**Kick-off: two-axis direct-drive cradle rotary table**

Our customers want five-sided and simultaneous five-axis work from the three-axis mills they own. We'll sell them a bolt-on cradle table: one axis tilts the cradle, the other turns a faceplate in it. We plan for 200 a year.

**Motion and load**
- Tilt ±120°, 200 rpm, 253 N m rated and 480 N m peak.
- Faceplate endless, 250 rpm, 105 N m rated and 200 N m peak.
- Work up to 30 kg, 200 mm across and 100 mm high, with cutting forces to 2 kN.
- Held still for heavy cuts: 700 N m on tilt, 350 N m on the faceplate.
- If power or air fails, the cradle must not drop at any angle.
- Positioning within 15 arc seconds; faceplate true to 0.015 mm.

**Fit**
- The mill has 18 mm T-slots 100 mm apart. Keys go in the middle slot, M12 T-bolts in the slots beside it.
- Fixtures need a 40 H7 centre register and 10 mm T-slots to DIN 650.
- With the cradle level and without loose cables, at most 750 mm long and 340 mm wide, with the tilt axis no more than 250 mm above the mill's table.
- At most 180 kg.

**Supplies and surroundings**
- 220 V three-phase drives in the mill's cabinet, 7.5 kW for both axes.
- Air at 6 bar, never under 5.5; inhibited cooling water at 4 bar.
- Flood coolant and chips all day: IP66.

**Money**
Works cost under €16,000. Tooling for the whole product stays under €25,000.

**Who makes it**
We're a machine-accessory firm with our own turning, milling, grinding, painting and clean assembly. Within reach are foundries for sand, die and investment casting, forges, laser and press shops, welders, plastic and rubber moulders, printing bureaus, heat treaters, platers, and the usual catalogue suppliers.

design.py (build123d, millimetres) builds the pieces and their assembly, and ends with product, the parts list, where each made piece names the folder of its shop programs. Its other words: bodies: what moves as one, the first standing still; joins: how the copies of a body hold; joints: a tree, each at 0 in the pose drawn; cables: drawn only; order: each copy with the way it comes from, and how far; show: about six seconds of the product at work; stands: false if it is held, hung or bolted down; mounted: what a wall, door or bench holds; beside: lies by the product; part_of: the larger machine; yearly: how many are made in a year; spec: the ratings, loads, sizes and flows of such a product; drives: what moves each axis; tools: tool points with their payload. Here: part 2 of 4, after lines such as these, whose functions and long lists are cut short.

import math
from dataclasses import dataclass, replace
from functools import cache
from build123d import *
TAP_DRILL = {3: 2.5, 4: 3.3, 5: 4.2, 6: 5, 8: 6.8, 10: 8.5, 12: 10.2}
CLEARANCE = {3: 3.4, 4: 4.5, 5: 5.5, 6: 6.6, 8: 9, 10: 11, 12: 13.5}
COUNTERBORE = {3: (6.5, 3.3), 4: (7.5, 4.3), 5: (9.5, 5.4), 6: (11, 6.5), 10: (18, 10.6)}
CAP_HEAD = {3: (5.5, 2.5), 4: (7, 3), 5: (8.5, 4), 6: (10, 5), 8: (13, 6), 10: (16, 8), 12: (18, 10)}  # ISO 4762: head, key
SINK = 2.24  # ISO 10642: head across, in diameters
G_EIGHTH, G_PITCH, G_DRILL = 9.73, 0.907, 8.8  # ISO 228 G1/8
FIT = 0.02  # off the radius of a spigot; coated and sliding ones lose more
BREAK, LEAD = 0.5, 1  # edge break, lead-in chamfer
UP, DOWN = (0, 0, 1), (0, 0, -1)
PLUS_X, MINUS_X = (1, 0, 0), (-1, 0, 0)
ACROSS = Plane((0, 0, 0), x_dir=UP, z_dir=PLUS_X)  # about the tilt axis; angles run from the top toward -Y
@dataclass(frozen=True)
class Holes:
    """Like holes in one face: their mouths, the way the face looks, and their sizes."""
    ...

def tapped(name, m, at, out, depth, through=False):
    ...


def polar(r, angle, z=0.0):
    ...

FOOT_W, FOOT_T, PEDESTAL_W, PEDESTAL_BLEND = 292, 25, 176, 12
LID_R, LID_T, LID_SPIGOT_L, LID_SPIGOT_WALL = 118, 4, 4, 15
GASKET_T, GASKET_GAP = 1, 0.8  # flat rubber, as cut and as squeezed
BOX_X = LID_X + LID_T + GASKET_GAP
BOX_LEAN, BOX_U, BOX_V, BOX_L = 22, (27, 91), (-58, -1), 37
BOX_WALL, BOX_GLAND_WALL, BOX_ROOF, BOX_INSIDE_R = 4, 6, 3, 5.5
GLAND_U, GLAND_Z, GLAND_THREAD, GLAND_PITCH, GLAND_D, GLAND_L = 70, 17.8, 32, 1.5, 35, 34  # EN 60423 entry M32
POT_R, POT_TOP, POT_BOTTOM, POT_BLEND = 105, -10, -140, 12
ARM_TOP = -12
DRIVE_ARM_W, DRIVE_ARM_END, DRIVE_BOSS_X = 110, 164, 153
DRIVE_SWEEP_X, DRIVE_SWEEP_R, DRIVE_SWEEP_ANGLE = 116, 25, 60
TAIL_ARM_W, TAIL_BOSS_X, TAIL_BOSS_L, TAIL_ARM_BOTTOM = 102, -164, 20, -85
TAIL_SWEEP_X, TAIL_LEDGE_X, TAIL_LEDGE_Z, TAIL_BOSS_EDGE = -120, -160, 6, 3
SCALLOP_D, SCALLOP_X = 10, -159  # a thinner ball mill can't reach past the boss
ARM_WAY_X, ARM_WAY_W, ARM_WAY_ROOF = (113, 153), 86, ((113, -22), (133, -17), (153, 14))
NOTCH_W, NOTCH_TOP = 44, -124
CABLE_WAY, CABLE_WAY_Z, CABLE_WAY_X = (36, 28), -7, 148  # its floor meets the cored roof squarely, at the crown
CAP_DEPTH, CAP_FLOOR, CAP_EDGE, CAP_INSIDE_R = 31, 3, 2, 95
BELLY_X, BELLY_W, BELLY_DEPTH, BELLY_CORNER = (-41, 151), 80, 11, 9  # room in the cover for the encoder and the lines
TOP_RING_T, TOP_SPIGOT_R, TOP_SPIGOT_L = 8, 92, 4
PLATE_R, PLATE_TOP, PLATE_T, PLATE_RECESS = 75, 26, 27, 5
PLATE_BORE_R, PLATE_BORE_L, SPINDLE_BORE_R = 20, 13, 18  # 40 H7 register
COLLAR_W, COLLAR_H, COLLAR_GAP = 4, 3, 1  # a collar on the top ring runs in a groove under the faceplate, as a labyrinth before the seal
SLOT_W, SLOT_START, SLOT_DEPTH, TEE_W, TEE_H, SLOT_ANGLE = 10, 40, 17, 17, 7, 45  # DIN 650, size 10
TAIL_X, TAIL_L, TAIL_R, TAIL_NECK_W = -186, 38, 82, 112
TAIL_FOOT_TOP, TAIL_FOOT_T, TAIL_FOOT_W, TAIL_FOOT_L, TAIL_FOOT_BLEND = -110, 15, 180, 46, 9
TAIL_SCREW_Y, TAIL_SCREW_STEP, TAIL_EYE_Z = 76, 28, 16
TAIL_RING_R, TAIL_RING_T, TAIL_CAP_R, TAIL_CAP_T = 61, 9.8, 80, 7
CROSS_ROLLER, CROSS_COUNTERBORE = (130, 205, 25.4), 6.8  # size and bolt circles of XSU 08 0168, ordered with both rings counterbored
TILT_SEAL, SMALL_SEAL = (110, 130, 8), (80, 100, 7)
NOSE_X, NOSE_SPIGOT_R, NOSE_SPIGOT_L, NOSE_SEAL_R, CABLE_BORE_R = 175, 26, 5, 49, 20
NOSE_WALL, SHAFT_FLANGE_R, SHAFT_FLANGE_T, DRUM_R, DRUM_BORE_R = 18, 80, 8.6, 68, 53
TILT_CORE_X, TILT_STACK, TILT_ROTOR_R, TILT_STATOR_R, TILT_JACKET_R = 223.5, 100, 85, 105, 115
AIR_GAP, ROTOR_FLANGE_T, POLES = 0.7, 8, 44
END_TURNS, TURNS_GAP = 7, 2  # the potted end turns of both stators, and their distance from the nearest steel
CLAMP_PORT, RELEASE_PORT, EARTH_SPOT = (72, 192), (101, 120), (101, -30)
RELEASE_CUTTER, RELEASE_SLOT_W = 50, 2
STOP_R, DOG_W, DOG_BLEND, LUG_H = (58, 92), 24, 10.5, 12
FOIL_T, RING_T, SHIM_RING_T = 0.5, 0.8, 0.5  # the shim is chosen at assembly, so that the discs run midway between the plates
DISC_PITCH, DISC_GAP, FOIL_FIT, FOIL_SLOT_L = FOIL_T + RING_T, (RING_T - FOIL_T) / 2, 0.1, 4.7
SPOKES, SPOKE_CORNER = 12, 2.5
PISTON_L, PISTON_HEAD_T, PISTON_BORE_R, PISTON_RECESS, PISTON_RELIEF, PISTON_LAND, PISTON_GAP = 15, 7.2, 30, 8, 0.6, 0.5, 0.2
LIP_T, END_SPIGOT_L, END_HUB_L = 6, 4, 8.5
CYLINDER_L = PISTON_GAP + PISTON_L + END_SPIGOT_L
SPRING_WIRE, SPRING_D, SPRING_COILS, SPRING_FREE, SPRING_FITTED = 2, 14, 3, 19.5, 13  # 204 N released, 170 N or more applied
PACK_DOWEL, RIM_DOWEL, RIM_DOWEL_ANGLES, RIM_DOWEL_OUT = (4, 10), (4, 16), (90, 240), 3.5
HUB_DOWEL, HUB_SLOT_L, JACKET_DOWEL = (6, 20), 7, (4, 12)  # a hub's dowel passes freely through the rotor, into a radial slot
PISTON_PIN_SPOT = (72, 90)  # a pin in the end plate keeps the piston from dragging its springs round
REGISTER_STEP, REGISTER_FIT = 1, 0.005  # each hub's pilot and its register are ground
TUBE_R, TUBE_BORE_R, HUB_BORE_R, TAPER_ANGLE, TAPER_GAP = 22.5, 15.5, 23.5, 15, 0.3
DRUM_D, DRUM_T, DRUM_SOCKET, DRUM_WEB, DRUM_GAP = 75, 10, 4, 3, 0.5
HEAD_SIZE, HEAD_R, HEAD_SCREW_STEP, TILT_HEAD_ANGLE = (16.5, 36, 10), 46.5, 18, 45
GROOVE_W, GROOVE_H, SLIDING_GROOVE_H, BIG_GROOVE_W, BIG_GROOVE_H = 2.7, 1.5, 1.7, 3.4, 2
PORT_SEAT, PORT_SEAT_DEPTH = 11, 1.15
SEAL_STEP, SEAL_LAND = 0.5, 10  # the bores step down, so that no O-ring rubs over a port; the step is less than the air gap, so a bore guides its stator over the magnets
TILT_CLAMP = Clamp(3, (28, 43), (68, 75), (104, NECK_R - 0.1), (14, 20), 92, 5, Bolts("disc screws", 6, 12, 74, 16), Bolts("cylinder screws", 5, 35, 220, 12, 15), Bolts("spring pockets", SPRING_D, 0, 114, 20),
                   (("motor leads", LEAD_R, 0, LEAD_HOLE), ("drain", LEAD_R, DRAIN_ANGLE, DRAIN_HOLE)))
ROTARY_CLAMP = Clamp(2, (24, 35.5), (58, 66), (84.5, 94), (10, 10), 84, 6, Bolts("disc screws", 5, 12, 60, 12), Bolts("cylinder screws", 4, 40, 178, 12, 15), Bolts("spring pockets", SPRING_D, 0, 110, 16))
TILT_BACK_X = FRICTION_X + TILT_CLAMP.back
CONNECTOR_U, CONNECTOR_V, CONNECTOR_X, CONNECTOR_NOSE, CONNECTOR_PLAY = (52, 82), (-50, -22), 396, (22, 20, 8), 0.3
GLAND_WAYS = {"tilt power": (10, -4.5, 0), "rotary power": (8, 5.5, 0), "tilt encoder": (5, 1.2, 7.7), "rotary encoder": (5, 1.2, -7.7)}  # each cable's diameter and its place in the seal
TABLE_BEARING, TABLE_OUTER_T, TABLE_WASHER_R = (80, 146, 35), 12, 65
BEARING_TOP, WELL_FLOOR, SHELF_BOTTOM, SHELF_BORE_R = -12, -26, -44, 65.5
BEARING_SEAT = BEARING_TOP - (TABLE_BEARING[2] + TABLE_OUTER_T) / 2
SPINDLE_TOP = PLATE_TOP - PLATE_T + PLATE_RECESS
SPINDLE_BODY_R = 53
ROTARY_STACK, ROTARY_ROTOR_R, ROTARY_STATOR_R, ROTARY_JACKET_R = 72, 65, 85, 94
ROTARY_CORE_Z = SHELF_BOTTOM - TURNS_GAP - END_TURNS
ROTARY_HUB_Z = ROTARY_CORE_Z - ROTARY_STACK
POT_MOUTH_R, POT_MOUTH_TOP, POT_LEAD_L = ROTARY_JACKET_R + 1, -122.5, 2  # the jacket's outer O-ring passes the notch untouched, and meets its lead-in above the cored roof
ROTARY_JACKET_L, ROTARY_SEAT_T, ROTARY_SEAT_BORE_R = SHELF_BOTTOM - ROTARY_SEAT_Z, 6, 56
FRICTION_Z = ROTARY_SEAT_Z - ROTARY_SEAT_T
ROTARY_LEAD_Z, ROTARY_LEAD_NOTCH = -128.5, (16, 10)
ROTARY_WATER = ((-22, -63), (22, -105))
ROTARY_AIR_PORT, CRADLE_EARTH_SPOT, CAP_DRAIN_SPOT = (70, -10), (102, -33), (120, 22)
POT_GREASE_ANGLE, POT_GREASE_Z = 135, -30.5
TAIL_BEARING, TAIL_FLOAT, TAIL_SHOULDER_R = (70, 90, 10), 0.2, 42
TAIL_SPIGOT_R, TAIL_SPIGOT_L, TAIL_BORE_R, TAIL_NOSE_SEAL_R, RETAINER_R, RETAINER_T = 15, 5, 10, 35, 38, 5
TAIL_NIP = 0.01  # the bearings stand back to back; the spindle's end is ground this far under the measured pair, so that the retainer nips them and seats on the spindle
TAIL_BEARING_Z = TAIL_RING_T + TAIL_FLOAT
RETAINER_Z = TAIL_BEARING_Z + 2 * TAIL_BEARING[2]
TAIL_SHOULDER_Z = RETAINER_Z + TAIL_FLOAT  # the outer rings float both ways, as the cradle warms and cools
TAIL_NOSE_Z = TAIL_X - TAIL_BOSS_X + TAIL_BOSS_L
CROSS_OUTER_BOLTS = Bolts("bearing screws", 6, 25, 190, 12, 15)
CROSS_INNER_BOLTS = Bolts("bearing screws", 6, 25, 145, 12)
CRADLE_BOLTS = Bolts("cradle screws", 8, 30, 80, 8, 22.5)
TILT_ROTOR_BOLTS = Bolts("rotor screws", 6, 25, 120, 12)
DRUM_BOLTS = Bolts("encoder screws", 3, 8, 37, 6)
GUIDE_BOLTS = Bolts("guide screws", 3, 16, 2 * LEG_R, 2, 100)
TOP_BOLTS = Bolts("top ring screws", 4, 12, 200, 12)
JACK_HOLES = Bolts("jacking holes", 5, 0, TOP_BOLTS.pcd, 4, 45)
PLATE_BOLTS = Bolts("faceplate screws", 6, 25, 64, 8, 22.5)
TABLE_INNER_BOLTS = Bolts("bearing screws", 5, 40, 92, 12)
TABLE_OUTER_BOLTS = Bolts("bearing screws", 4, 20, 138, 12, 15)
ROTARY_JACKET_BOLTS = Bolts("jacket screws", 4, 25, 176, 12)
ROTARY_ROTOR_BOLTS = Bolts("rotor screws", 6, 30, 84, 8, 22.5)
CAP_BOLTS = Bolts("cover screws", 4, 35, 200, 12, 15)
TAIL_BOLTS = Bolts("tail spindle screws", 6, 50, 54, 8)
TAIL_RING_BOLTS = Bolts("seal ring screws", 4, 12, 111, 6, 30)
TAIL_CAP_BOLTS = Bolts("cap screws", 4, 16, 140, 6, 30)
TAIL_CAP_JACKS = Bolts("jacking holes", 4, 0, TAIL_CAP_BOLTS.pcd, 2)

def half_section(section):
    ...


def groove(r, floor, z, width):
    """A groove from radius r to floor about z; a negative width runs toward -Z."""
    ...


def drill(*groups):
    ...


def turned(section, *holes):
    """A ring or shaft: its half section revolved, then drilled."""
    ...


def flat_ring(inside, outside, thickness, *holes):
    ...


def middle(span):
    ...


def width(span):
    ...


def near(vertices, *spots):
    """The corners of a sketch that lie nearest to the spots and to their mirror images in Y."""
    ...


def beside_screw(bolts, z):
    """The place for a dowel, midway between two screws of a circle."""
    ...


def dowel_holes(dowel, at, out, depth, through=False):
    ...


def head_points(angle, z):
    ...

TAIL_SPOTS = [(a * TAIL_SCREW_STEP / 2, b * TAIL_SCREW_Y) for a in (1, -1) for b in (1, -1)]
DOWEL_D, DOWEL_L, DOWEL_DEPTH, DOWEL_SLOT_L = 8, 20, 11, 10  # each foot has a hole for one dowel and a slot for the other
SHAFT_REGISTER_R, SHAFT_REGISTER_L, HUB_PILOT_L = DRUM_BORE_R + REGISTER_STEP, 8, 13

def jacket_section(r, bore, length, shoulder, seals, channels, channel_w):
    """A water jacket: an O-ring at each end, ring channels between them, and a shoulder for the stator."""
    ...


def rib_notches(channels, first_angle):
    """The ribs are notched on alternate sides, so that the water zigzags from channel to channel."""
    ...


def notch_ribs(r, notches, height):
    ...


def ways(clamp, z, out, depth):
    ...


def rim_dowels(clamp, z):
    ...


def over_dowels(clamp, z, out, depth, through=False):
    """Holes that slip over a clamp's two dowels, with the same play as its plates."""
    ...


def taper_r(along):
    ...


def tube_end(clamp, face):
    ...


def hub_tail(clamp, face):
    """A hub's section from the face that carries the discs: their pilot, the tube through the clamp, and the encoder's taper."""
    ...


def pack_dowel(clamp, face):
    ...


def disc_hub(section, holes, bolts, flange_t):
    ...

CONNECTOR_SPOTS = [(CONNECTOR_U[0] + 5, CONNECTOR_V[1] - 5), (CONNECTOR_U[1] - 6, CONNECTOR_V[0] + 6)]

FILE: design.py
# ---------------------------------------------------------------- the clamps: Z runs away from the seat
def foil(inside, outside, thickness, bolts, dowels, dowel, clamp=None, windows=None, spoke=0):
    """A laser-cut ring with its screw and dowel holes; windows between two radii leave spokes, the first in line with a screw."""
    with BuildPart() as part:
        with BuildSketch():
            Circle(outside)
            Circle(inside, mode=Mode.SUBTRACT)
            if windows:
                add(spoke_windows(windows, spoke, bolts.start), mode=Mode.SUBTRACT)
            with Locations(*bolts.at(0)):
                Circle(CLEARANCE[bolts.m] / 2, mode=Mode.SUBTRACT)
            *first, last = dowels  # the last dowel stands in a slot that points to what centres the ring: the first dowel, or the pilot
            for at in first:
                with Locations(at):
                    Circle((dowel[0] + FOIL_FIT) / 2, mode=Mode.SUBTRACT)
            along = Vector(last) - Vector(first[0] if first else (0, 0))
            with Locations(last):
                SlotOverall(FOIL_SLOT_L, dowel[0] + FOIL_FIT, rotation=math.degrees(math.atan2(along.Y, along.X)), mode=Mode.SUBTRACT)
            for _, r, angle, d in clamp.ways if clamp else ():
                with Locations(polar(r, angle)):
                    Circle(d / 2 + BREAK, mode=Mode.SUBTRACT)
        extrude(amount=thickness)
    return part.part


def spoke_windows(radii, spoke, angle):
    with BuildSketch() as sketch:
        Circle(radii[1])
        Circle(radii[0], mode=Mode.SUBTRACT)
        with PolarLocations(middle(radii), SPOKES, angle):
            Rectangle(width(radii) + spoke, spoke, mode=Mode.SUBTRACT)
        fillet(sketch.vertices().filter_by(lambda v: abs(v.Y) > FIT), SPOKE_CORNER)
    return sketch.sketch


def hub_foil(clamp, outside, thickness, **spokes):
    return foil(clamp.hub[0], outside, thickness, clamp.hub_bolts, beside_screw(clamp.hub_bolts, 0), PACK_DOWEL, **spokes)


def rim_foil(clamp, inside, thickness, **spokes):
    return foil(inside, clamp.rim[1], thickness, clamp.rim_bolts, rim_dowels(clamp, 0), RIM_DOWEL, clamp, **spokes)


def make_brake_disc(clamp):
    return hub_foil(clamp, clamp.band[1] + BREAK, FOIL_T, windows=(clamp.hub[1] + BREAK, clamp.band[0] - 1), spoke=clamp.spokes[0])


def make_disc_ring(clamp):
    return hub_foil(clamp, clamp.hub[1], RING_T)


def make_disc_shim(clamp):
    return hub_foil(clamp, clamp.hub[1], SHIM_RING_T)


def make_brake_plate(clamp):
    return rim_foil(clamp, clamp.band[0] - BREAK, FOIL_T, windows=(clamp.band[1] + 1, clamp.rim[0]), spoke=clamp.spokes[1])


def make_plate_ring(clamp):
    return rim_foil(clamp, clamp.rim[0], RING_T)


def make_clamp_spring():
    return flat_ring(SPRING_D / 2 - SPRING_WIRE, SPRING_D / 2, SPRING_FITTED)


PISTON_BACK = PISTON_L - PISTON_LAND
PISTON_SEAL_Z = PISTON_BACK - PISTON_HEAD_T / 2


def piston_section(clamp):
    """A stepped ring piston, from its pressing face: a recess for the disc screws, seal grooves in head and bore, and a land that stops it."""
    head, nose, bore, recess = clamp.head_r - 2.5 * FIT, clamp.band[1] - 2.5 * FIT, PISTON_BORE_R + 2.5 * FIT, clamp.hub[1] + 1.5
    return [
        (recess, PISTON_RELIEF, 0.3), (clamp.band[0], PISTON_RELIEF), (clamp.band[0], 0), (nose, 0, LEAD), (nose, PISTON_BACK - PISTON_HEAD_T), (head, PISTON_BACK - PISTON_HEAD_T, BREAK),
        *groove(head, clamp.head_r - SLIDING_GROOVE_H, PISTON_SEAL_Z, GROOVE_W), (head, PISTON_BACK, BREAK), (bore + 6, PISTON_BACK), (bore + 6, PISTON_L), (bore, PISTON_L, BREAK),
        *groove(bore, PISTON_BORE_R + SLIDING_GROOVE_H, PISTON_SEAL_Z, -GROOVE_W), (bore, PISTON_RECESS, 0.3), (recess, PISTON_RECESS),
    ]


def spring_pockets(clamp):
    return Holes(clamp.springs.name, clamp.springs.at(PISTON_BACK), UP, SPRING_D + 1, SPRING_FITTED - PISTON_LAND, True)


PISTON_PIN_HOLE = Holes("piston pin", (polar(*PISTON_PIN_SPOT, PISTON_BACK),), UP, CLEARANCE[PACK_DOWEL[0]], PACK_DOWEL[1] / 2)
PISTON_PIN = dowel_holes(PACK_DOWEL, [polar(*PISTON_PIN_SPOT, -END_SPIGOT_L)], DOWN, PACK_DOWEL[1] / 2)


def make_brake_piston(clamp):
    return turned(piston_section(clamp), spring_pockets(clamp), PISTON_PIN_HOLE)


def cylinder_section(clamp):
    """Its lip seals on the piston's nose, and catches the piston when the clamp is taken off."""
    nose, head = clamp.band[1], clamp.head_r
    return [
        (nose, 0, BREAK), (clamp.rim[1], 0, BREAK), (clamp.rim[1], CYLINDER_L, BREAK), (head + GROOVE_H, CYLINDER_L), (head + GROOVE_H, CYLINDER_L - GROOVE_W), (head, CYLINDER_L - GROOVE_W, 0.3),
        (head, LIP_T), (nose, LIP_T, BREAK), *groove(nose, nose + SLIDING_GROOVE_H, LIP_T / 2, -GROOVE_W),
    ]


def cylinder_holes(clamp):
    return [
        clamp.rim_bolts.clear(CYLINDER_L, UP, CYLINDER_L), clamp.cage_bolts.tapped(CYLINDER_L, UP, 11.5), *ways(clamp, CYLINDER_L, UP, CYLINDER_L),
        over_dowels(clamp, 0, DOWN, RIM_DOWEL_OUT + 1),
    ]


RELEASE_SLOT = polar(RELEASE_PORT[0] - RELEASE_CUTTER / 2, RELEASE_PORT[1], LIP_T + 0.3)
RELEASE_WAY = Holes("release air", (polar(*RELEASE_PORT, CYLINDER_L),), UP, 4, CYLINDER_L - LIP_T, head=(PORT_SEAT, PORT_SEAT_DEPTH))
TILT_CYLINDER_HOLES = [*cylinder_holes(TILT_CLAMP), RELEASE_WAY, Holes("room for the earth screw", (polar(*EARTH_SPOT, CYLINDER_L),), UP, CLEARANCE[5], 3)]
SIDE_PORT_AT = ((ROTARY_CLAMP.rim[1], 0, LIP_T + 1.2),)
SIDE_PORT = replace(tapped("release air", 5, SIDE_PORT_AT, PLUS_X, 5.8), head=(COUNTERBORE[5][0], BREAK))
SIDE_WAY = Holes("release air", SIDE_PORT_AT, PLUS_X, 2, ROTARY_CLAMP.rim[1] - ROTARY_CLAMP.head_r + BREAK, True)


def make_tilt_cylinder():
    with BuildPart() as cylinder:
        revolve(half_section(cylinder_section(TILT_CLAMP)), Axis.Z)
        with Locations(RELEASE_SLOT):
            Cylinder(RELEASE_CUTTER / 2, RELEASE_SLOT_W, align=(Align.CENTER, Align.CENTER, Align.MIN), mode=Mode.SUBTRACT)
        drill(*TILT_CYLINDER_HOLES)
    return cylinder.part


def make_rotary_cylinder():
    return turned(cylinder_section(ROTARY_CLAMP), *cylinder_holes(ROTARY_CLAMP), SIDE_PORT, SIDE_WAY)


def end_plate_section(clamp):
    hub, spigot, rim = -END_SPIGOT_L - END_HUB_L, clamp.head_r - FIT, clamp.rim[1]
    return [
        (HUB_BORE_R, hub, BREAK), (PISTON_BORE_R, hub, LEAD), (PISTON_BORE_R, -END_SPIGOT_L), (spigot, -END_SPIGOT_L, 0.3), (spigot, 0),
        (rim, 0, BREAK), (rim, clamp.flange_t, 0.3), (HUB_BORE_R, clamp.flange_t, BREAK),
    ]


def end_screws(clamp):
    """The holes of the cylinder screws and the cage screws; on C their heads are sunk, to clear the cradle's cover."""
    return [bolts.clear(clamp.flange_t, UP, clamp.flange_t, sunk=clamp is ROTARY_CLAMP) for bolts in (clamp.rim_bolts, clamp.cage_bolts)]


def end_port(name, clamp, spot):
    return tapped(name, 5, [polar(*spot, clamp.flange_t)], UP, clamp.flange_t + END_SPIGOT_L * (spot[0] < clamp.head_r), True)


TILT_AIR_PORTS = [end_port("clamp air", TILT_CLAMP, CLAMP_PORT), end_port("release air", TILT_CLAMP, RELEASE_PORT)]
END_EARTH, END_AIR_PORT = end_port("earth screw", TILT_CLAMP, EARTH_SPOT), end_port("clamp air", ROTARY_CLAMP, ROTARY_AIR_PORT)
TILT_END_HOLES = [
    *end_screws(TILT_CLAMP), *TILT_AIR_PORTS, END_EARTH, PISTON_PIN, *ways(TILT_CLAMP, TILT_CLAMP.flange_t, UP, TILT_CLAMP.flange_t),
    tapped("read head, guide and socket", 3, [*head_points(TILT_HEAD_ANGLE, TILT_CLAMP.flange_t), *GUIDE_BOLTS.at(TILT_CLAMP.flange_t),
                                              *[tuple(Vector(u, v, TILT_CLAMP.flange_t).rotate(Axis.Z, BOX_LEAN)) for u, v in CONNECTOR_SPOTS]], UP, 5.8),
]
END_PLATE_HOLES = [*end_screws(ROTARY_CLAMP), END_AIR_PORT, PISTON_PIN, tapped("read head", 3, head_points(0, ROTARY_CLAMP.flange_t), UP, 5.8)]


def make_tilt_end_plate():
    return turned(end_plate_section(TILT_CLAMP), *TILT_END_HOLES)


def make_end_plate():
    return turned(end_plate_section(ROTARY_CLAMP), *END_PLATE_HOLES)


# ---------------------------------------------------------------- cradle: the origin is where the two axes cross
TAIL_END_X = TAIL_BOSS_X - TAIL_BOSS_L
POT_BORE = [
    (0, POT_TOP), (TOP_SPIGOT_R + GROOVE_H, POT_TOP), (TOP_SPIGOT_R + GROOVE_H, POT_TOP - GROOVE_W), (TOP_SPIGOT_R, POT_TOP - GROOVE_W), (TOP_SPIGOT_R, WELL_FLOOR),
    (TABLE_BEARING[1] / 2, WELL_FLOOR, BREAK), (TABLE_BEARING[1] / 2, BEARING_SEAT), (SHELF_BORE_R, BEARING_SEAT), (SHELF_BORE_R, SHELF_BOTTOM),
    (ROTARY_JACKET_R - SEAL_STEP, SHELF_BOTTOM), (ROTARY_JACKET_R - SEAL_STEP, SHELF_BOTTOM - SEAL_LAND), (ROTARY_JACKET_R, SHELF_BOTTOM - SEAL_LAND - SEAL_STEP),
    (ROTARY_JACKET_R, POT_MOUTH_TOP + POT_LEAD_L), (POT_MOUTH_R, POT_MOUTH_TOP), (POT_MOUTH_R, POT_BOTTOM + LEAD), (POT_MOUTH_R + LEAD, POT_BOTTOM), (0, POT_BOTTOM),
]
DRIVE_BORE = [(0, NOSE_X), (NOSE_SPIGOT_R + BREAK, NOSE_X), (NOSE_SPIGOT_R, NOSE_X - BREAK), (NOSE_SPIGOT_R, NOSE_X - NOSE_SPIGOT_L - 1), (0, NOSE_X - NOSE_SPIGOT_L - 1)]
TAIL_BORE = [(0, TAIL_END_X), (TAIL_SPIGOT_R + BREAK, TAIL_END_X), (TAIL_SPIGOT_R, TAIL_END_X + BREAK), (TAIL_SPIGOT_R, TAIL_END_X + TAIL_SPIGOT_L + 1), (0, TAIL_END_X + TAIL_SPIGOT_L + 1)]
BOSS_GROOVES = [groove(r - GROOVE_W / 2, r + GROOVE_W / 2, x, 2 * GROOVE_H) for r, x in ((NOSE_SEAL_R, NOSE_X), (TAIL_NOSE_SEAL_R, TAIL_END_X))]
TAIL_MOUTHS = TAIL_BOLTS.at(TAIL_END_X, ACROSS)
TONGUE_SPOTS = [(middle((ARM_WAY_X[1], DRIVE_ARM_END)), side * 20) for side in (1, -1)] + [(middle(ARM_WAY_X), side * (DRIVE_ARM_W + ARM_WAY_W) / 4) for side in (1, -1)]
CAP_SPOTS = [p[:2] for p in CAP_BOLTS.at(0) if p[0] < CAP_INSIDE_R] + TONGUE_SPOTS
ARM_WATER_PORTS = tapped("water ports", G_EIGHTH, [(ARM_WAY_X[0], y, z) for y, z in ROTARY_WATER], PLUS_X, 10, True)
ARM_PLUGS = tapped("plugs", G_EIGHTH, [(DRIVE_ARM_END, y, z) for y, z in ROTARY_WATER], PLUS_X, DRIVE_ARM_END - ARM_WAY_X[1], True)
ARM_WATER_HOLES = Holes("water holes", ARM_PLUGS.at, PLUS_X, G_DRILL, DRIVE_ARM_END - ROTARY_JACKET_R + 5, True)
GREASE_WAY = Holes("grease way", (polar(POT_R, POT_GREASE_ANGLE, POT_GREASE_Z),), polar(1, POT_GREASE_ANGLE), TAP_DRILL[5], POT_R - TABLE_BEARING[1] / 2 + 1, True)  # to the groove round the bearing's outer ring
GREASE_THREAD = tapped("grease port", 5, GREASE_WAY.at, GREASE_WAY.out, 8, True)
SHELF_SCREWS = ROTARY_JACKET_BOLTS.clear(WELL_FLOOR, UP, WELL_FLOOR - SHELF_BOTTOM)
CRADLE_EARTH = tapped("earth screw", 5, [(*CRADLE_EARTH_SPOT, POT_BOTTOM)], DOWN, 8.5)
CRADLE_HOLES = [
    TOP_BOLTS.tapped(POT_TOP, UP, 9.5), SHELF_SCREWS, CRADLE_EARTH,
    TABLE_OUTER_BOLTS.tapped(BEARING_SEAT, UP, BEARING_SEAT - SHELF_BOTTOM, True),
    tapped(CAP_BOLTS.name, 4, [(x, y, POT_BOTTOM) for x, y in CAP_SPOTS], DOWN, 9.5),
    CRADLE_BOLTS.tapped(NOSE_X, PLUS_X, 14, on=ACROSS),
    dowel_holes(JACKET_DOWEL, beside_screw(ROTARY_JACKET_BOLTS, WELL_FLOOR), UP, WELL_FLOOR - SHELF_BOTTOM, True),
    Holes("dowel", ((NOSE_X, 0, CRADLE_BOLTS.pcd / 2),), PLUS_X, DOWEL_D, DOWEL_DEPTH, reamed=True),
    tapped(TAIL_BOLTS.name, 6, [p for p in TAIL_MOUTHS if p[2] > 1], MINUS_X, TAIL_BOSS_L, True),
    tapped(TAIL_BOLTS.name, 6, [p for p in TAIL_MOUTHS if abs(p[2]) < 1], MINUS_X, SCALLOP_X - TAIL_END_X + SCALLOP_D / 2, True),
    tapped(TAIL_BOLTS.name, 6, [p for p in TAIL_MOUTHS if p[2] < -1], MINUS_X, 15),
]


def cradle_plan(end=DRIVE_ARM_END, tail=True):
    """The pot with its arms, seen from above."""
    with BuildSketch() as sketch:
        Circle(POT_R)
        Rectangle(end, DRIVE_ARM_W, align=(Align.MIN, Align.CENTER))
        roots = [(math.sqrt(POT_R**2 - DRIVE_ARM_W**2 / 4), DRIVE_ARM_W / 2)]
        if tail:
            Rectangle(-TAIL_BOSS_X, TAIL_ARM_W, align=(Align.MAX, Align.CENTER))
            roots.append((-math.sqrt(POT_R**2 - TAIL_ARM_W**2 / 4), TAIL_ARM_W / 2))
        fillet(near(sketch.vertices(), *roots), POT_BLEND)
    return sketch.sketch


def cradle_side(stock=0.0):
    """The arms, seen from the side: each top sweeps up from the pot to its boss."""
    rise, run = DRIVE_SWEEP_R * (1 - math.cos(math.radians(DRIVE_SWEEP_ANGLE))), DRIVE_SWEEP_R * math.sin(math.radians(DRIVE_SWEEP_ANGLE))
    knee = (DRIVE_SWEEP_X + run, ARM_TOP + rise)
    crown = knee[1] + (DRIVE_BOSS_X - knee[0]) * math.tan(math.radians(DRIVE_SWEEP_ANGLE))
    turn = (middle((TAIL_SWEEP_X, TAIL_LEDGE_X)), middle((ARM_TOP, TAIL_LEDGE_Z)))
    with BuildSketch() as sketch:
        with BuildLine():
            Polyline(knee, (DRIVE_BOSS_X, crown), (DRIVE_ARM_END + stock, crown), (DRIVE_ARM_END + stock, POT_BOTTOM - stock), (-POT_R / 2, POT_BOTTOM - stock), (-POT_R / 2, TAIL_ARM_BOTTOM),
                     (-POT_R, TAIL_ARM_BOTTOM), (TAIL_BOSS_X, -TAIL_ARM_W / 2 - 1), (TAIL_BOSS_X, TAIL_LEDGE_Z), (TAIL_LEDGE_X, TAIL_LEDGE_Z))
            TangentArc((TAIL_LEDGE_X, TAIL_LEDGE_Z), turn, tangent=(1, 0))
            TangentArc((TAIL_SWEEP_X, ARM_TOP), turn, tangent=(-1, 0))
            Line((TAIL_SWEEP_X, ARM_TOP), (DRIVE_SWEEP_X, ARM_TOP))
            TangentArc((DRIVE_SWEEP_X, ARM_TOP), knee, tangent=(1, 0))
        make_face()
    return sketch.sketch


def arm_way(bottom=POT_BOTTOM):
    """The cored room in the drive arm, with the notch that joins it to the pot."""
    with BuildPart() as way:
        with BuildSketch(Plane.XZ):
            Polygon((ARM_WAY_X[1], bottom), *ARM_WAY_ROOF[::-1], (ARM_WAY_X[0], bottom), align=None)
        extrude(amount=ARM_WAY_W / 2, both=True)
        fillet(way.edges().filter_by(lambda e: e.center().Z > bottom + 1), 5)
        with Locations((middle((ROTARY_STATOR_R, ARM_WAY_X[0] + 5)), 0, middle((bottom, NOTCH_TOP)))):
            Box(ARM_WAY_X[0] + 5 - ROTARY_STATOR_R, NOTCH_W, NOTCH_TOP - bottom)
    return way.part


DRIVE_BOSS_R = DRIVE_ARM_W / 2 - 0.5


def nose_outline():
    """The drive boss with the stop's dog below it, seen along the tilt axis."""
    with BuildSketch() as sketch:
        Rectangle(STOP_R[1], DOG_W, align=(Align.MAX, Align.CENTER))
        Circle(DRIVE_BOSS_R)
        fillet(near(sketch.vertices(), (-DRIVE_BOSS_R, DOG_W / 2)), DOG_BLEND)
    return sketch.sketch


def cable_way():
    with BuildSketch() as sketch:
        with Locations((CABLE_WAY_Z, 0)):
            SlotOverall(*CABLE_WAY)
    return sketch.sketch


def boss_rounding():
    """What the rounded edge takes off the tail boss, where it stands above the arm."""
    with BuildPart() as waste:
        with BuildSketch(Plane.XZ):
            with Locations((TAIL_BOSS_X - TAIL_BOSS_EDGE, TAIL_ARM_W / 2 - TAIL_BOSS_EDGE)):
                Rectangle(TAIL_BOSS_EDGE + 1, TAIL_BOSS_EDGE + 1, align=(Align.MIN, Align.MIN))
                Circle(TAIL_BOSS_EDGE, mode=Mode.SUBTRACT)
        revolve(axis=Axis.X)
        split(bisect_by=Plane.XY.offset(TAIL_LEDGE_Z + 1))
    return waste.part


def make_cradle():
    with BuildPart() as cradle:
        extrude(cradle_plan(), -2 * POT_BOTTOM, both=True)
        extrude(Plane.XZ * cradle_side(), POT_R + 1, both=True, mode=Mode.INTERSECT)
        with BuildSketch(Plane.XY.offset(POT_BOTTOM)):
            Circle(POT_R)
        extrude(amount=POT_TOP - POT_BOTTOM)
        with BuildSketch(ACROSS.offset(DRIVE_BOSS_X)):
            Circle(DRIVE_BOSS_R)
        extrude(amount=DRIVE_ARM_END - DRIVE_BOSS_X)
        extrude(ACROSS.offset(DRIVE_ARM_END) * nose_outline(), NOSE_X - DRIVE_ARM_END, PLUS_X)
        with BuildSketch(ACROSS.offset(TAIL_END_X)):
            Circle(TAIL_ARM_W / 2)
        extrude(amount=TAIL_BOSS_L)
        add(boss_rounding(), mode=Mode.SUBTRACT)
        add(arm_way(), mode=Mode.SUBTRACT)
        extrude(ACROSS.offset(CABLE_WAY_X) * cable_way(), NOSE_X - CABLE_WAY_X, PLUS_X, mode=Mode.SUBTRACT)
        revolve(half_section(POT_BORE), Axis.Z, mode=Mode.SUBTRACT)
        for bore in (DRIVE_BORE, TAIL_BORE, *BOSS_GROOVES):
            revolve(ACROSS * half_section(bore), Axis.X, mode=Mode.SUBTRACT)
        for side in (1, -1):
            with Locations((SCALLOP_X + SCALLOP_D / 2, side * TAIL_BOLTS.pcd / 2, 0)):
                add(scallop(), mode=Mode.SUBTRACT)
        drill(*CRADLE_HOLES, ARM_WATER_HOLES, ARM_WATER_PORTS, ARM_PLUGS, GREASE_WAY, GREASE_THREAD)
    return cradle.part


def scallop():
    """The run-out of a ball-nosed cutter behind each of the two screw holes that meet the tail arm's slope."""
    run = TAIL_SWEEP_X - SCALLOP_X - 2 * SCALLOP_D
    with BuildPart() as cut:
        with BuildSketch(Plane.XY.offset(-SCALLOP_D / 2)):
            with Locations((run / 2, 0)):
                SlotCenterToCenter(run, SCALLOP_D)
        extrude(amount=TAIL_LEDGE_Z + SCALLOP_D)
        fillet(cut.edges().group_by(Axis.Z)[0], SCALLOP_D / 2 - 0.02)
    return cut.part


CAP_SCREWS = Holes(CAP_BOLTS.name, tuple((x, y, -CAP_DEPTH) for x, y in CAP_SPOTS), DOWN, CLEARANCE[4], CAP_DEPTH, True, head=(COUNTERBORE[4][0], 5))
CAP_DRAIN = tapped("drain", G_EIGHTH, [(*CAP_DRAIN_SPOT, -CAP_DEPTH - BELLY_DEPTH)], DOWN, CAP_FLOOR, True)


def cover_outline():
    with BuildSketch() as sketch:
        add(cradle_plan(tail=False))
        fillet(sketch.vertices().group_by(Axis.X)[-1], 6)
    return sketch.sketch


def cover_inside():
    with BuildSketch() as sketch:
        Circle(CAP_INSIDE_R)
        Rectangle(ARM_WAY_X[1], ARM_WAY_W, align=(Align.MIN, Align.CENTER))
        fillet(sketch.vertices().filter_by(lambda v: v.X > 0 and abs(v.Y) > 1), 9)
    return sketch.sketch


def belly_outline(wall=0.0):
    with BuildSketch() as sketch:
        with Locations((middle(BELLY_X), 0)):
            RectangleRounded(width(BELLY_X) + 2 * wall, BELLY_W + 2 * wall, BELLY_CORNER + wall)
    return sketch.sketch


def make_cradle_cover():
    with BuildPart() as cover:
        extrude(cover_outline(), -CAP_DEPTH)
        chamfer(cover.edges().group_by(Axis.Z)[0], CAP_EDGE)
        extrude(belly_outline(CAP_FLOOR), -CAP_DEPTH - BELLY_DEPTH)
        extrude(cover_inside(), CAP_FLOOR - CAP_DEPTH, mode=Mode.SUBTRACT)
        extrude(belly_outline(), CAP_FLOOR - CAP_DEPTH - BELLY_DEPTH, mode=Mode.SUBTRACT)
        drill(CAP_SCREWS, CAP_DRAIN)
    return cover.part


def make_cover_gasket():
    with BuildPart() as gasket:
        with BuildSketch():
            add(cover_outline())
            add(cover_inside(), mode=Mode.SUBTRACT)
            with Locations(*CAP_SPOTS):
                Circle(CLEARANCE[4] / 2, mode=Mode.SUBTRACT)
        extrude(amount=GASKET_T)
    return gasket.part


# ---------------------------------------------------------------- rotary axis: Z runs down it, except on the faceplate
TOP_SEAL_Z = SMALL_SEAL[2] - TOP_RING_T
COLLAR_R, COLLAR_Z = (SMALL_SEAL[1] / 2, SMALL_SEAL[1] / 2 + COLLAR_W), -TOP_RING_T - COLLAR_H
TOP_RING = [
    (COLLAR_R[0], COLLAR_Z, BREAK), (COLLAR_R[1], COLLAR_Z, BREAK), (COLLAR_R[1], -TOP_RING_T), (POT_R, -TOP_RING_T, BREAK), (POT_R, 0, BREAK), (TOP_SPIGOT_R - FIT, 0), (TOP_SPIGOT_R - FIT, TOP_SPIGOT_L, BREAK),
    (TOP_SPIGOT_R - 6, TOP_SPIGOT_L, BREAK), (TOP_SPIGOT_R - 6, 0), (SMALL_SEAL[0] / 2 + 1.5, 0), (SMALL_SEAL[0] / 2 + 1.5, TOP_SEAL_Z), (SMALL_SEAL[1] / 2, TOP_SEAL_Z),
]
TOP_RING_HOLES = [TOP_BOLTS.clear(-TOP_RING_T, DOWN, TOP_RING_T, sunk=True), JACK_HOLES.tapped(-TOP_RING_T, DOWN, TOP_RING_T, True)]


def make_top_ring():
    return turned(TOP_RING, *TOP_RING_HOLES)


# The faceplate's top and register are ground last, on the finished cradle and turning in the table bearing, to run true to 0.01; the order puts it on as ground
PLATE_DOWEL = (6, 16)
FACEPLATE = [
    (SMALL_SEAL[0] / 2 + FIT, 0, BREAK), (PLATE_R, 0, BREAK), (PLATE_R, PLATE_T, 1.5), (PLATE_BORE_R, PLATE_T, BREAK), (PLATE_BORE_R, PLATE_T - PLATE_BORE_L),
    (SPINDLE_BORE_R, PLATE_T - PLATE_BORE_L), (SPINDLE_BORE_R, PLATE_RECESS, BREAK), (SMALL_SEAL[0] / 2 + FIT, PLATE_RECESS),
]
FACEPLATE_HOLES = [
    PLATE_BOLTS.clear(PLATE_T, UP, PLATE_T - PLATE_RECESS, sunk=True),
    Holes("dowel", (polar(PLATE_BOLTS.pcd / 2, 0, PLATE_RECESS),), DOWN, PLATE_DOWEL[0], PLATE_DOWEL[1] / 2 + 1, reamed=True),
]


def make_faceplate():
    with BuildPart() as plate:
        revolve(half_section(FACEPLATE), Axis.Z)
        for slot_w, height in ((SLOT_W, SLOT_DEPTH), (TEE_W, TEE_H)):
            with BuildSketch(Plane.XY.offset(PLATE_T - SLOT_DEPTH)):
                with PolarLocations(SLOT_START + PLATE_R / 2, 4, SLOT_ANGLE):
                    SlotCenterToCenter(PLATE_R, slot_w)
            extrude(amount=height, mode=Mode.SUBTRACT)
        with BuildSketch():
            Circle(COLLAR_R[1] + COLLAR_GAP)
            Circle(COLLAR_R[0] - COLLAR_GAP, mode=Mode.SUBTRACT)
        extrude(amount=COLLAR_H, mode=Mode.SUBTRACT)
        drill(*FACEPLATE_HOLES)
    return plate.part


SPINDLE_FLANGE_Z = SPINDLE_TOP - BEARING_TOP + TABLE_BEARING[2]
SPINDLE_L = SPINDLE_TOP - ROTARY_HUB_Z - ROTOR_FLANGE_T
SPINDLE_REGISTER_R, SPINDLE_REGISTER_L = SPINDLE_BORE_R + REGISTER_STEP, 14
ROTARY_SPINDLE = [
    (SPINDLE_BORE_R, 0, BREAK), (TABLE_BEARING[0] / 2, 0, LEAD), (TABLE_BEARING[0] / 2, SPINDLE_FLANGE_Z), (SPINDLE_BODY_R - FIT, SPINDLE_FLANGE_Z, BREAK),
    (SPINDLE_BODY_R - FIT, SPINDLE_L, LEAD), (SPINDLE_REGISTER_R, SPINDLE_L, LEAD), (SPINDLE_REGISTER_R, SPINDLE_L - SPINDLE_REGISTER_L), (SPINDLE_BORE_R, SPINDLE_L - SPINDLE_REGISTER_L),
]
ROTARY_SPINDLE_HOLES = [
    PLATE_BOLTS.tapped(0, DOWN, 11.5),
    Holes("dowel", (polar(PLATE_BOLTS.pcd / 2, 0),), DOWN, PLATE_DOWEL[0], PLATE_DOWEL[1] / 2, reamed=True),
    TABLE_INNER_BOLTS.tapped(SPINDLE_FLANGE_Z, DOWN, 10.5),
    ROTARY_ROTOR_BOLTS.tapped(SPINDLE_L, UP, 15.5),
    dowel_holes(HUB_DOWEL, beside_screw(ROTARY_ROTOR_BOLTS, SPINDLE_L), UP, 7),
]


def make_rotary_spindle():
    return turned(ROTARY_SPINDLE, *ROTARY_SPINDLE_HOLES)


ROTARY_CHANNELS, ROTARY_CHANNEL_W, ROTARY_JACKET_SEALS, ROTARY_NOTCH_H = [19 + 14 * k for k in range(4)], 10, (5, 73.5), 6
ROTARY_NOTCHES = rib_notches(ROTARY_CHANNELS, 180)
ROTARY_JACKET = jacket_section(ROTARY_JACKET_R, ROTARY_STATOR_R, ROTARY_JACKET_L, SHELF_BOTTOM - ROTARY_CORE_Z, ROTARY_JACKET_SEALS, ROTARY_CHANNELS, ROTARY_CHANNEL_W)
ROTARY_JACKET_DOWEL = dowel_holes(JACKET_DOWEL, [(x, -y, z) for x, y, z in beside_screw(ROTARY_JACKET_BOLTS, 0)], DOWN, 7)
ROTARY_RIM_DOWELS = dowel_holes(RIM_DOWEL, rim_dowels(ROTARY_CLAMP, ROTARY_JACKET_L), UP, RIM_DOWEL[1] - ROTARY_SEAT_T - ROTARY_CLAMP.pack_t - RIM_DOWEL_OUT)
ROTARY_JACKET_HOLES = [ROTARY_JACKET_BOLTS.tapped(0, DOWN, 8.2), ROTARY_CLAMP.rim_bolts.tapped(ROTARY_JACKET_L, UP, 12), ROTARY_JACKET_DOWEL, ROTARY_RIM_DOWELS]  # the lower threads also take a puller


def make_rotary_jacket():
    with BuildPart() as jacket:
        revolve(half_section(ROTARY_JACKET), Axis.Z)
        notch_ribs(ROTARY_JACKET_R, ROTARY_NOTCHES, ROTARY_NOTCH_H)
        with Locations((ROTARY_JACKET_R, 0, ROTARY_JACKET_L)):
            Box(30, ROTARY_LEAD_NOTCH[0], 2 * ROTARY_LEAD_NOTCH[1], mode=Mode.SUBTRACT)
        drill(*ROTARY_JACKET_HOLES)
    return jacket.part


ROTARY_DISC_Z = ROTARY_HUB_Z - FRICTION_Z + DISC_GAP - SHIM_RING_T
ROTARY_TUBE_END = tube_end(ROTARY_CLAMP, ROTARY_DISC_Z)
PLUG_R, PLUG_L, PLUG_SEAL_Z, HUB_R = SPINDLE_REGISTER_R - REGISTER_FIT, 20, -16, 50

ROTARY_HUB = [
    (0, -PLUG_L), (PLUG_R, -PLUG_L, LEAD), *groove(PLUG_R, SPINDLE_REGISTER_R - GROOVE_H, PLUG_SEAL_Z, GROOVE_W), (PLUG_R, 0),
    (HUB_R, 0, BREAK), (HUB_R, ROTARY_DISC_Z, BREAK), *hub_tail(ROTARY_CLAMP, ROTARY_DISC_Z), (0, ROTARY_TUBE_END),
]
ROTARY_HUB_HOLES = [
    ROTARY_ROTOR_BOLTS.clear(ROTARY_DISC_Z, UP, ROTARY_DISC_Z, sunk=True), ROTARY_CLAMP.hub_bolts.tapped(ROTARY_DISC_Z, UP, 10.5), DRUM_BOLTS.tapped(ROTARY_TUBE_END, UP, 6), pack_dowel(ROTARY_CLAMP, ROTARY_DISC_Z),
]


def make_rotary_hub():
    return disc_hub(ROTARY_HUB, ROTARY_HUB_HOLES, ROTARY_ROTOR_BOLTS, ROTARY_DISC_Z)


ROTARY_SEAT = [(ROTARY_SEAT_BORE_R, 0, BREAK), (POT_MOUTH_R - 2.5 * FIT, 0, LEAD), (POT_MOUTH_R - 2.5 * FIT, ROTARY_SEAT_T, 0.3), (ROTARY_SEAT_BORE_R, ROTARY_SEAT_T, BREAK)]
ROTARY_SEAT_HOLES = [ROTARY_CLAMP.rim_bolts.clear(ROTARY_SEAT_T, UP, ROTARY_SEAT_T), over_dowels(ROTARY_CLAMP, ROTARY_SEAT_T, UP, ROTARY_SEAT_T, True)]


def make_rotary_seat():
    return turned(ROTARY_SEAT, *ROTARY_SEAT_HOLES)


# ---------------------------------------------------------------- tail: Z runs along the axis from the inner face outward, X is up
TAIL_SOLE = TAIL_FOOT_TOP - TAIL_FOOT_T
TAIL_HOUSING_BORE = [
    (0, 0), (TAIL_RING_R + BREAK, 0), (TAIL_RING_R, BREAK), (TAIL_RING_R, TAIL_RING_T), (TAIL_BEARING[1] / 2 + GROOVE_W, TAIL_RING_T),
    (TAIL_BEARING[1] / 2 + GROOVE_W, TAIL_RING_T + GROOVE_H), (TAIL_BEARING[1] / 2, TAIL_RING_T + GROOVE_H, 0.3), (TAIL_BEARING[1] / 2, TAIL_SHOULDER_Z),
    (TAIL_SHOULDER_R, TAIL_SHOULDER_Z), (TAIL_SHOULDER_R, TAIL_L - GROOVE_W), (TAIL_SHOULDER_R + GROOVE_H, TAIL_L - GROOVE_W), (TAIL_SHOULDER_R + GROOVE_H, TAIL_L), (0, TAIL_L),
]
TAIL_HOUSING_HOLES = [
    TAIL_RING_BOLTS.tapped(TAIL_RING_T, DOWN, 8),
    TAIL_CAP_BOLTS.tapped(TAIL_L, UP, 10.5),
    tapped("eyebolt", 8, [(TAIL_R, 0, TAIL_EYE_Z)], PLUS_X, 14),
    Holes("foot screws", tuple((TAIL_SOLE, y, TAIL_L / 2 + z) for z, y in TAIL_SPOTS), MINUS_X, CLEARANCE[8], TAIL_FOOT_T, True),
]


def tail_outline():
    with BuildSketch() as sketch:
        Circle(TAIL_R)
        Rectangle(-TAIL_FOOT_TOP + 5, TAIL_NECK_W, align=(Align.MAX, Align.CENTER))
        fillet(near(sketch.vertices(), (-math.sqrt(TAIL_R**2 - TAIL_NECK_W**2 / 4), TAIL_NECK_W / 2)), PEDESTAL_BLEND)
    return sketch.sketch


def make_tail_housing():
    with BuildPart() as housing:
        extrude(tail_outline(), TAIL_L)
        with Locations((TAIL_SOLE + TAIL_FOOT_T / 2, 0, TAIL_L / 2)):
            Box(TAIL_FOOT_T, TAIL_FOOT_W, TAIL_FOOT_L)
        fillet(housing.edges().filter_by(Axis.Z).filter_by(lambda e: abs(e.center().X - TAIL_FOOT_TOP) < 0.1 and abs(abs(e.center().Y) - TAIL_NECK_W / 2) < 0.1), TAIL_FOOT_BLEND)
        revolve(half_section(TAIL_HOUSING_BORE), Axis.Z, mode=Mode.SUBTRACT)
        drill(*TAIL_HOUSING_HOLES)
    return housing.part


TAIL_SEAL_Z = 0.5 + SMALL_SEAL[2]
TAIL_RING = [
    (SMALL_SEAL[1] / 2, 0, BREAK), (TAIL_RING_R - 3.5 * FIT, 0, BREAK), (TAIL_RING_R - 3.5 * FIT, TAIL_RING_T, BREAK), (SMALL_SEAL[0] / 2 + 1.5, TAIL_RING_T, 0.3),
    (SMALL_SEAL[0] / 2 + 1.5, TAIL_SEAL_Z), (SMALL_SEAL[1] / 2, TAIL_SEAL_Z),
]
TAIL_RING_HOLES = [TAIL_RING_BOLTS.clear(0, DOWN, TAIL_RING_T, sunk=True)]


def make_tail_ring():
    return turned(TAIL_RING, *TAIL_RING_HOLES)


TAIL_SEAT_Z = TAIL_BEARING_Z - TAIL_NOSE_Z
TAIL_SPINDLE_L = RETAINER_Z - TAIL_NOSE_Z - TAIL_NIP
TAIL_SPINDLE = [
    (TAIL_BORE_R, -TAIL_SPIGOT_L, BREAK), (TAIL_SPIGOT_R - FIT, -TAIL_SPIGOT_L, BREAK), (TAIL_SPIGOT_R - FIT, 0), (SMALL_SEAL[0] / 2, 0, BREAK), (SMALL_SEAL[0] / 2, TAIL_SEAT_Z, LEAD),
    (TAIL_BEARING[0] / 2, TAIL_SEAT_Z), (TAIL_BEARING[0] / 2, TAIL_SPINDLE_L, LEAD), (TAIL_BORE_R, TAIL_SPINDLE_L, BREAK),
]
TAIL_SPINDLE_HOLES = [TAIL_BOLTS.clear(TAIL_SPINDLE_L, UP, TAIL_SPINDLE_L)]


def make_tail_spindle():
    return turned(TAIL_SPINDLE, *TAIL_SPINDLE_HOLES)


RETAINER = [(TAIL_BORE_R, 0, BREAK), (RETAINER_R, 0, 0.3), (RETAINER_R, RETAINER_T, BREAK), (TAIL_BORE_R, RETAINER_T, BREAK)]
RETAINER_HOLES = [TAIL_BOLTS.clear(RETAINER_T, UP, RETAINER_T)]


def make_tail_retainer():
    return turned(RETAINER, *RETAINER_HOLES)


TAIL_CAP = [
    (0, TAIL_CAP_T - 3), (RETAINER_R + 1, TAIL_CAP_T - 3), (RETAINER_R + 1, -LID_SPIGOT_L, BREAK), (TAIL_SHOULDER_R - 2.5 * FIT, -LID_SPIGOT_L, BREAK),
    (TAIL_SHOULDER_R - 2.5 * FIT, 0), (TAIL_CAP_R, 0, BREAK), (TAIL_CAP_R, TAIL_CAP_T, LEAD), (0, TAIL_CAP_T),
]
TAIL_CAP_HOLES = [TAIL_CAP_BOLTS.clear(TAIL_CAP_T, UP, TAIL_CAP_T, sink=True), TAIL_CAP_JACKS.tapped(TAIL_CAP_T, UP, TAIL_CAP_T, True)]


def make_tail_cap():
    return turned(TAIL_CAP, *TAIL_CAP_HOLES)


# ---------------------------------------------------------------- bought parts: outsides only, without rollers, windings and threads
def screw(m, length, head, key):
    """A socket screw from the outline of its head; it bears on z = 0."""
    tip = min(0.12 * m, 0.6)
    top = max(p[1] for p in head)
    with BuildPart() as part:
        revolve(half_section([(0, -length), (m / 2, -length, tip), *head, (0, top)]), Axis.Z)
        with BuildSketch(Plane.XY.offset(top)):
            RegularPolygon(key / 2, 6, major_radius=False)
        extrude(amount=-0.45 * m, mode=Mode.SUBTRACT)
    return part.part


@cache
def make_cap_screw(m, length):
    across, key = CAP_HEAD[m]
    return screw(m, length, [(m / 2, 0), (across / 2, 0), (across / 2, m, 0.09 * m)], key)


@cache
def make_sunk_screw(m, length):
    return screw(m, length, [(m / 2, (1 - SINK) * m / 2), (SINK * m / 2, 0)], 0.62 * m)


@cache
def make_plug_screw(m, length):
    return screw(m, length, [(m / 2, 0)], m / 2)


@cache
def make_dowel(d, length):
    lead = min(0.1 * d, 0.6)
    return turned([(0, 0), (d / 2, 0, lead), (d / 2, length, lead), (0, length)])


def make_washer():
    return flat_ring(4.2, 8, WASHER_T)


def make_o_ring(bore, cord):
    with BuildPart() as ring:
        Torus((bore + cord) / 2, cord / 2)
    return ring.part


def make_lip_seal(bore, outside, height):
    """Its closed back lies on z = 0; its lip is fitted toward the coolant."""
    r, rim = bore / 2, outside / 2
    return turned([(r + 1.5, 0), (rim, 0, 0.6), (rim, height, 0.6), (rim - 2, height), (rim - 2, 2), (r + 3.5, 2), (r + 3, height - 1), (r + 1, height - 1), (r - 0.2, height - 2.5), (r + 1.5, 2)])


def raceway(r, z, size, way):
    """The V of a row of rollers or balls at radius r."""
    return [(r, z - way * size), (r - size, z), (r, z + way * size)]


WASHER_T, RACE_PLAY = 1.6, 0.08
CROSS_RACE_R = (CROSS_ROLLER[0] + CROSS_ROLLER[1]) / 4
CROSS_INNER_HOLES = CROSS_INNER_BOLTS.clear(0, DOWN, CROSS_ROLLER[2], sunk=CROSS_COUNTERBORE)
CROSS_OUTER_HOLES = CROSS_OUTER_BOLTS.clear(CROSS_ROLLER[2], UP, CROSS_ROLLER[2], sunk=CROSS_COUNTERBORE)


def bearing_rings(bore, outside, height, race_r, size):
    inner = [(bore / 2, 0, 0.6), (race_r, 0), *raceway(race_r, height / 2, size, 1), (race_r, height), (bore / 2, height, 0.6)]
    outer = [(race_r + RACE_PLAY, 0), (outside / 2, 0, 0.6), (outside / 2, height, 0.6), (race_r + RACE_PLAY, height), *raceway(race_r + RACE_PLAY, height / 2, size, -1)]
    return inner, outer


def make_tilt_bearing_inner():
    return turned(bearing_rings(*CROSS_ROLLER, CROSS_RACE_R, 5)[0], CROSS_INNER_HOLES)


def make_tilt_bearing_outer():
    return turned(bearing_rings(*CROSS_ROLLER, CROSS_RACE_R, 5)[1], CROSS_OUTER_HOLES)


def make_tail_bearing_inner():
    return turned(bearing_rings(*TAIL_BEARING, 40.5, 2.5)[0])


def make_tail_bearing_outer():
    return turned(bearing_rings(*TAIL_BEARING, 40.5, 2.5)[1])


TABLE_OUTER_Z = (TABLE_BEARING[2] - TABLE_OUTER_T) / 2
TABLE_RACE_R = 54
TABLE_INNER_HOLES = replace(TABLE_INNER_BOLTS.clear(0, DOWN, TABLE_BEARING[2]), d=5.6, head=(10, 4))  # two of its screws replace the retaining screws
TABLE_OUTER_HOLES = replace(TABLE_OUTER_BOLTS.clear(TABLE_OUTER_Z, DOWN, TABLE_OUTER_T), d=4.6)


def make_table_bearing_inner():
    r, height = TABLE_BEARING[0] / 2, TABLE_BEARING[2]
    waist = groove(TABLE_WASHER_R, TABLE_RACE_R, height / 2, TABLE_OUTER_T + RACE_PLAY)
    return turned([(r, 0, 0.6), (TABLE_WASHER_R, 0, 0.6), *waist, (TABLE_WASHER_R, height, 0.6), (r, height, 0.6)], TABLE_INNER_HOLES)


def make_table_bearing_outer():
    r, rim, low = TABLE_RACE_R + RACE_PLAY / 2, TABLE_BEARING[1] / 2, TABLE_OUTER_Z + TABLE_OUTER_T
    return turned([(r, TABLE_OUTER_Z), (rim, TABLE_OUTER_Z, 0.3), (rim, low, 0.6), (r, low)], TABLE_OUTER_HOLES)


def stator(rotor_r, r, stack):
    """A potted stator: the slotted stack from z = 0, with the end turns of its coils at both ends."""
    bore, rim, far = rotor_r + AIR_GAP, r - TURNS_GAP, stack + END_TURNS
    with BuildPart() as part:
        revolve(half_section([(bore, 0), (bore + 1.5, 0), (bore + 1.5, -END_TURNS, LEAD), (rim, -END_TURNS, LEAD), (rim, 0), (r, 0), (r, stack), (rim, stack),
                              (rim, far, BREAK), (bore + 1.5, far, LEAD), (bore + 1.5, stack), (bore, stack)]), Axis.Z)
        with BuildSketch():
            with PolarLocations(bore, POLES + 4, 360 / (POLES + 4) / 2):
                Rectangle(2, 2)
        extrude(amount=stack, mode=Mode.SUBTRACT)
    return part.part


def rotor(r, bore, stack, flange_bore, bolts):
    """A steel ring with its magnets, and a flange inside its far end."""
    with BuildPart() as part:
        revolve(half_section([(bore, 0, BREAK), (r, 0), (r, stack), (flange_bore, stack), (flange_bore, stack - ROTOR_FLANGE_T), (bore, stack - ROTOR_FLANGE_T)]), Axis.Z)
        with BuildSketch():
            with PolarLocations(r, POLES):
                Rectangle(5, 1.2)
        extrude(amount=stack, mode=Mode.SUBTRACT)
        drill(bolts.clear(stack, UP, ROTOR_FLANGE_T), Holes("dowel", beside_screw(bolts, stack), UP, CLEARANCE[HUB_DOWEL[0]], ROTOR_FLANGE_T, True))
    return part.part


def make_tilt_stator():
    return stator(TILT_ROTOR_R, TILT_STATOR_R, TILT_STACK)


def make_tilt_rotor():
    return rotor(TILT_ROTOR_R, DRUM_R, TILT_STACK, SHAFT_REGISTER_R + 0.5, TILT_ROTOR_BOLTS)


def make_rotary_stator():
    return stator(ROTARY_ROTOR_R, ROTARY_STATOR_R, ROTARY_STACK)


def make_rotary_rotor():
    return rotor(ROTARY_ROTOR_R, SPINDLE_BODY_R, ROTARY_STACK, SPINDLE_BORE_R + 14, ROTARY_ROTOR_BOLTS)


DRUM_HOLES = DRUM_BOLTS.clear(DRUM_SOCKET + DRUM_WEB, UP, DRUM_WEB)
HEAD_HOLES = Holes("read head", head_points(0, HEAD_SIZE[2]), UP, CLEARANCE[3], HEAD_SIZE[2], True, head=(COUNTERBORE[3][0], 6.5))


def make_encoder_drum():
    web = DRUM_SOCKET + DRUM_WEB
    return turned([(TUBE_R, 0), (DRUM_D / 2, 0), (DRUM_D / 2, DRUM_T), (TUBE_R + 2, DRUM_T), (TUBE_R + 2, web), (TUBE_BORE_R, web), (TUBE_BORE_R, DRUM_SOCKET), (taper_r(DRUM_SOCKET), DRUM_SOCKET)], DRUM_HOLES)


def make_read_head():
    with BuildPart() as head:
        with BuildSketch():
            with Locations((HEAD_R, 0)):
                RectangleRounded(*HEAD_SIZE[:2], 1.5)
        extrude(amount=HEAD_SIZE[2])
        drill(HEAD_HOLES)
    return head.part


# Push-in elbows: thread, its length, height of the branch, body, length of the branch, tube.
WATER_ELBOW, AIR_ELBOW = (G_EIGHTH, 7, 15, 12, 21, 6), (5, 4, 7, 8, 13, 4)
# Straight ones, which a key tightens from inside: thread, its length, body, tube.
WATER_FITTING, WALL_FITTING, AIR_FITTING = (G_EIGHTH, 7, 12, 6), (G_EIGHTH, 7, 10, 4), (5, 4, 8, 4)
SOCKET_DEPTH, FITTING_L, RED_PLUG_L, PIPE_PLUG_L, DRAIN_THREAD_L = 9, 14, 17, 8, 3.5


def make_elbow(thread, thread_l, height, body, reach, tube):
    with BuildPart() as elbow:
        revolve(half_section([(0, -thread_l), (thread / 2, -thread_l, 0.4), (thread / 2, 0), (body / 2 - 1, 0), (body / 2 - 1, height), (0, height)]), Axis.Z)
        with BuildSketch():
            RegularPolygon(body / 2 - 0.5, 6, major_radius=False)
        extrude(amount=body / 3)
        branch = Plane((0, 0, height), x_dir=UP, z_dir=PLUS_X)
        revolve(branch * half_section([(0, -body / 2), (body / 2 - 0.5, -body / 2, body / 5), (body / 2 - 0.5, reach / 3), (body / 2, reach / 3), (body / 2, reach - 2),
                                       (body / 2 - 1.2, reach - 2), (body / 2 - 1.2, reach), (0, reach)]), Axis((0, 0, height), PLUS_X))
        drill(Holes("passage", ((0, 0, -thread_l),), DOWN, tube / 2 + 0.5, thread_l + height, True),
              Holes("socket", ((reach, 0, height),), PLUS_X, tube / 2 + 1, reach + 1, True, head=(tube, SOCKET_DEPTH)))
    return elbow.part


def make_fitting(thread, thread_l, body, tube):
    floor = FITTING_L - SOCKET_DEPTH
    with BuildPart() as fitting:
        revolve(half_section([(0, -thread_l), (thread / 2, -thread_l, 0.4), (thread / 2, 0), (body / 2, 0), (body / 2, FITTING_L - 2), (body / 2 - 0.8, FITTING_L - 2), (body / 2 - 0.8, FITTING_L),
                              (tube / 2, FITTING_L), (tube / 2, floor), (0, floor)]), Axis.Z)
        with BuildSketch(Plane.XY.offset(floor)):
            RegularPolygon(tube / 3, 6, major_radius=False)
        extrude(amount=-floor - thread_l, mode=Mode.SUBTRACT)
    return fitting.part


def make_drain_valve():
    return turned([(2, -DRAIN_THREAD_L), (G_EIGHTH / 2, -DRAIN_THREAD_L, 0.4), (G_EIGHTH / 2, 0), (7, 0), (7, 3, LEAD), (0, 3), (0, 1), (2, 1)])


def make_red_plug():
    return turned([(0, -SOCKET_DEPTH), (3, -SOCKET_DEPTH, BREAK), (3, 0.5), (4.8, 0.5), (4.8, RED_PLUG_L, LEAD), (0, RED_PLUG_L)])


def make_gland():
    r = GLAND_D / 2
    with BuildPart() as gland:
        revolve(half_section([(12.5, -BOX_GLAND_WALL), (GLAND_THREAD / 2, -BOX_GLAND_WALL, 0.6), (GLAND_THREAD / 2, 0), (r - 0.5, 0), (r - 0.5, 20), (r - 2, 20), (r - 2, 22), (r - 0.5, 22, BREAK),
                              (r - 0.5, GLAND_L - 5), (r - 4, GLAND_L), (0, GLAND_L), (0, 0), (12.5, 0)]), Axis.Z)
        with BuildSketch(Plane.XY.offset(23)):
            RegularPolygon(r - 0.4, 8, major_radius=False, rotation=22.5)
        extrude(amount=7)
        drill(*[Holes(name, ((x, y, GLAND_L),), UP, d, GLAND_L, True) for name, (d, x, y) in GLAND_WAYS.items()])
    return gland.part


SOCKET_H, PLUG_H = CONNECTOR_X - TILT_BACK_X, BOX_X + BOX_L - BOX_ROOF - CONNECTOR_X - CONNECTOR_PLAY
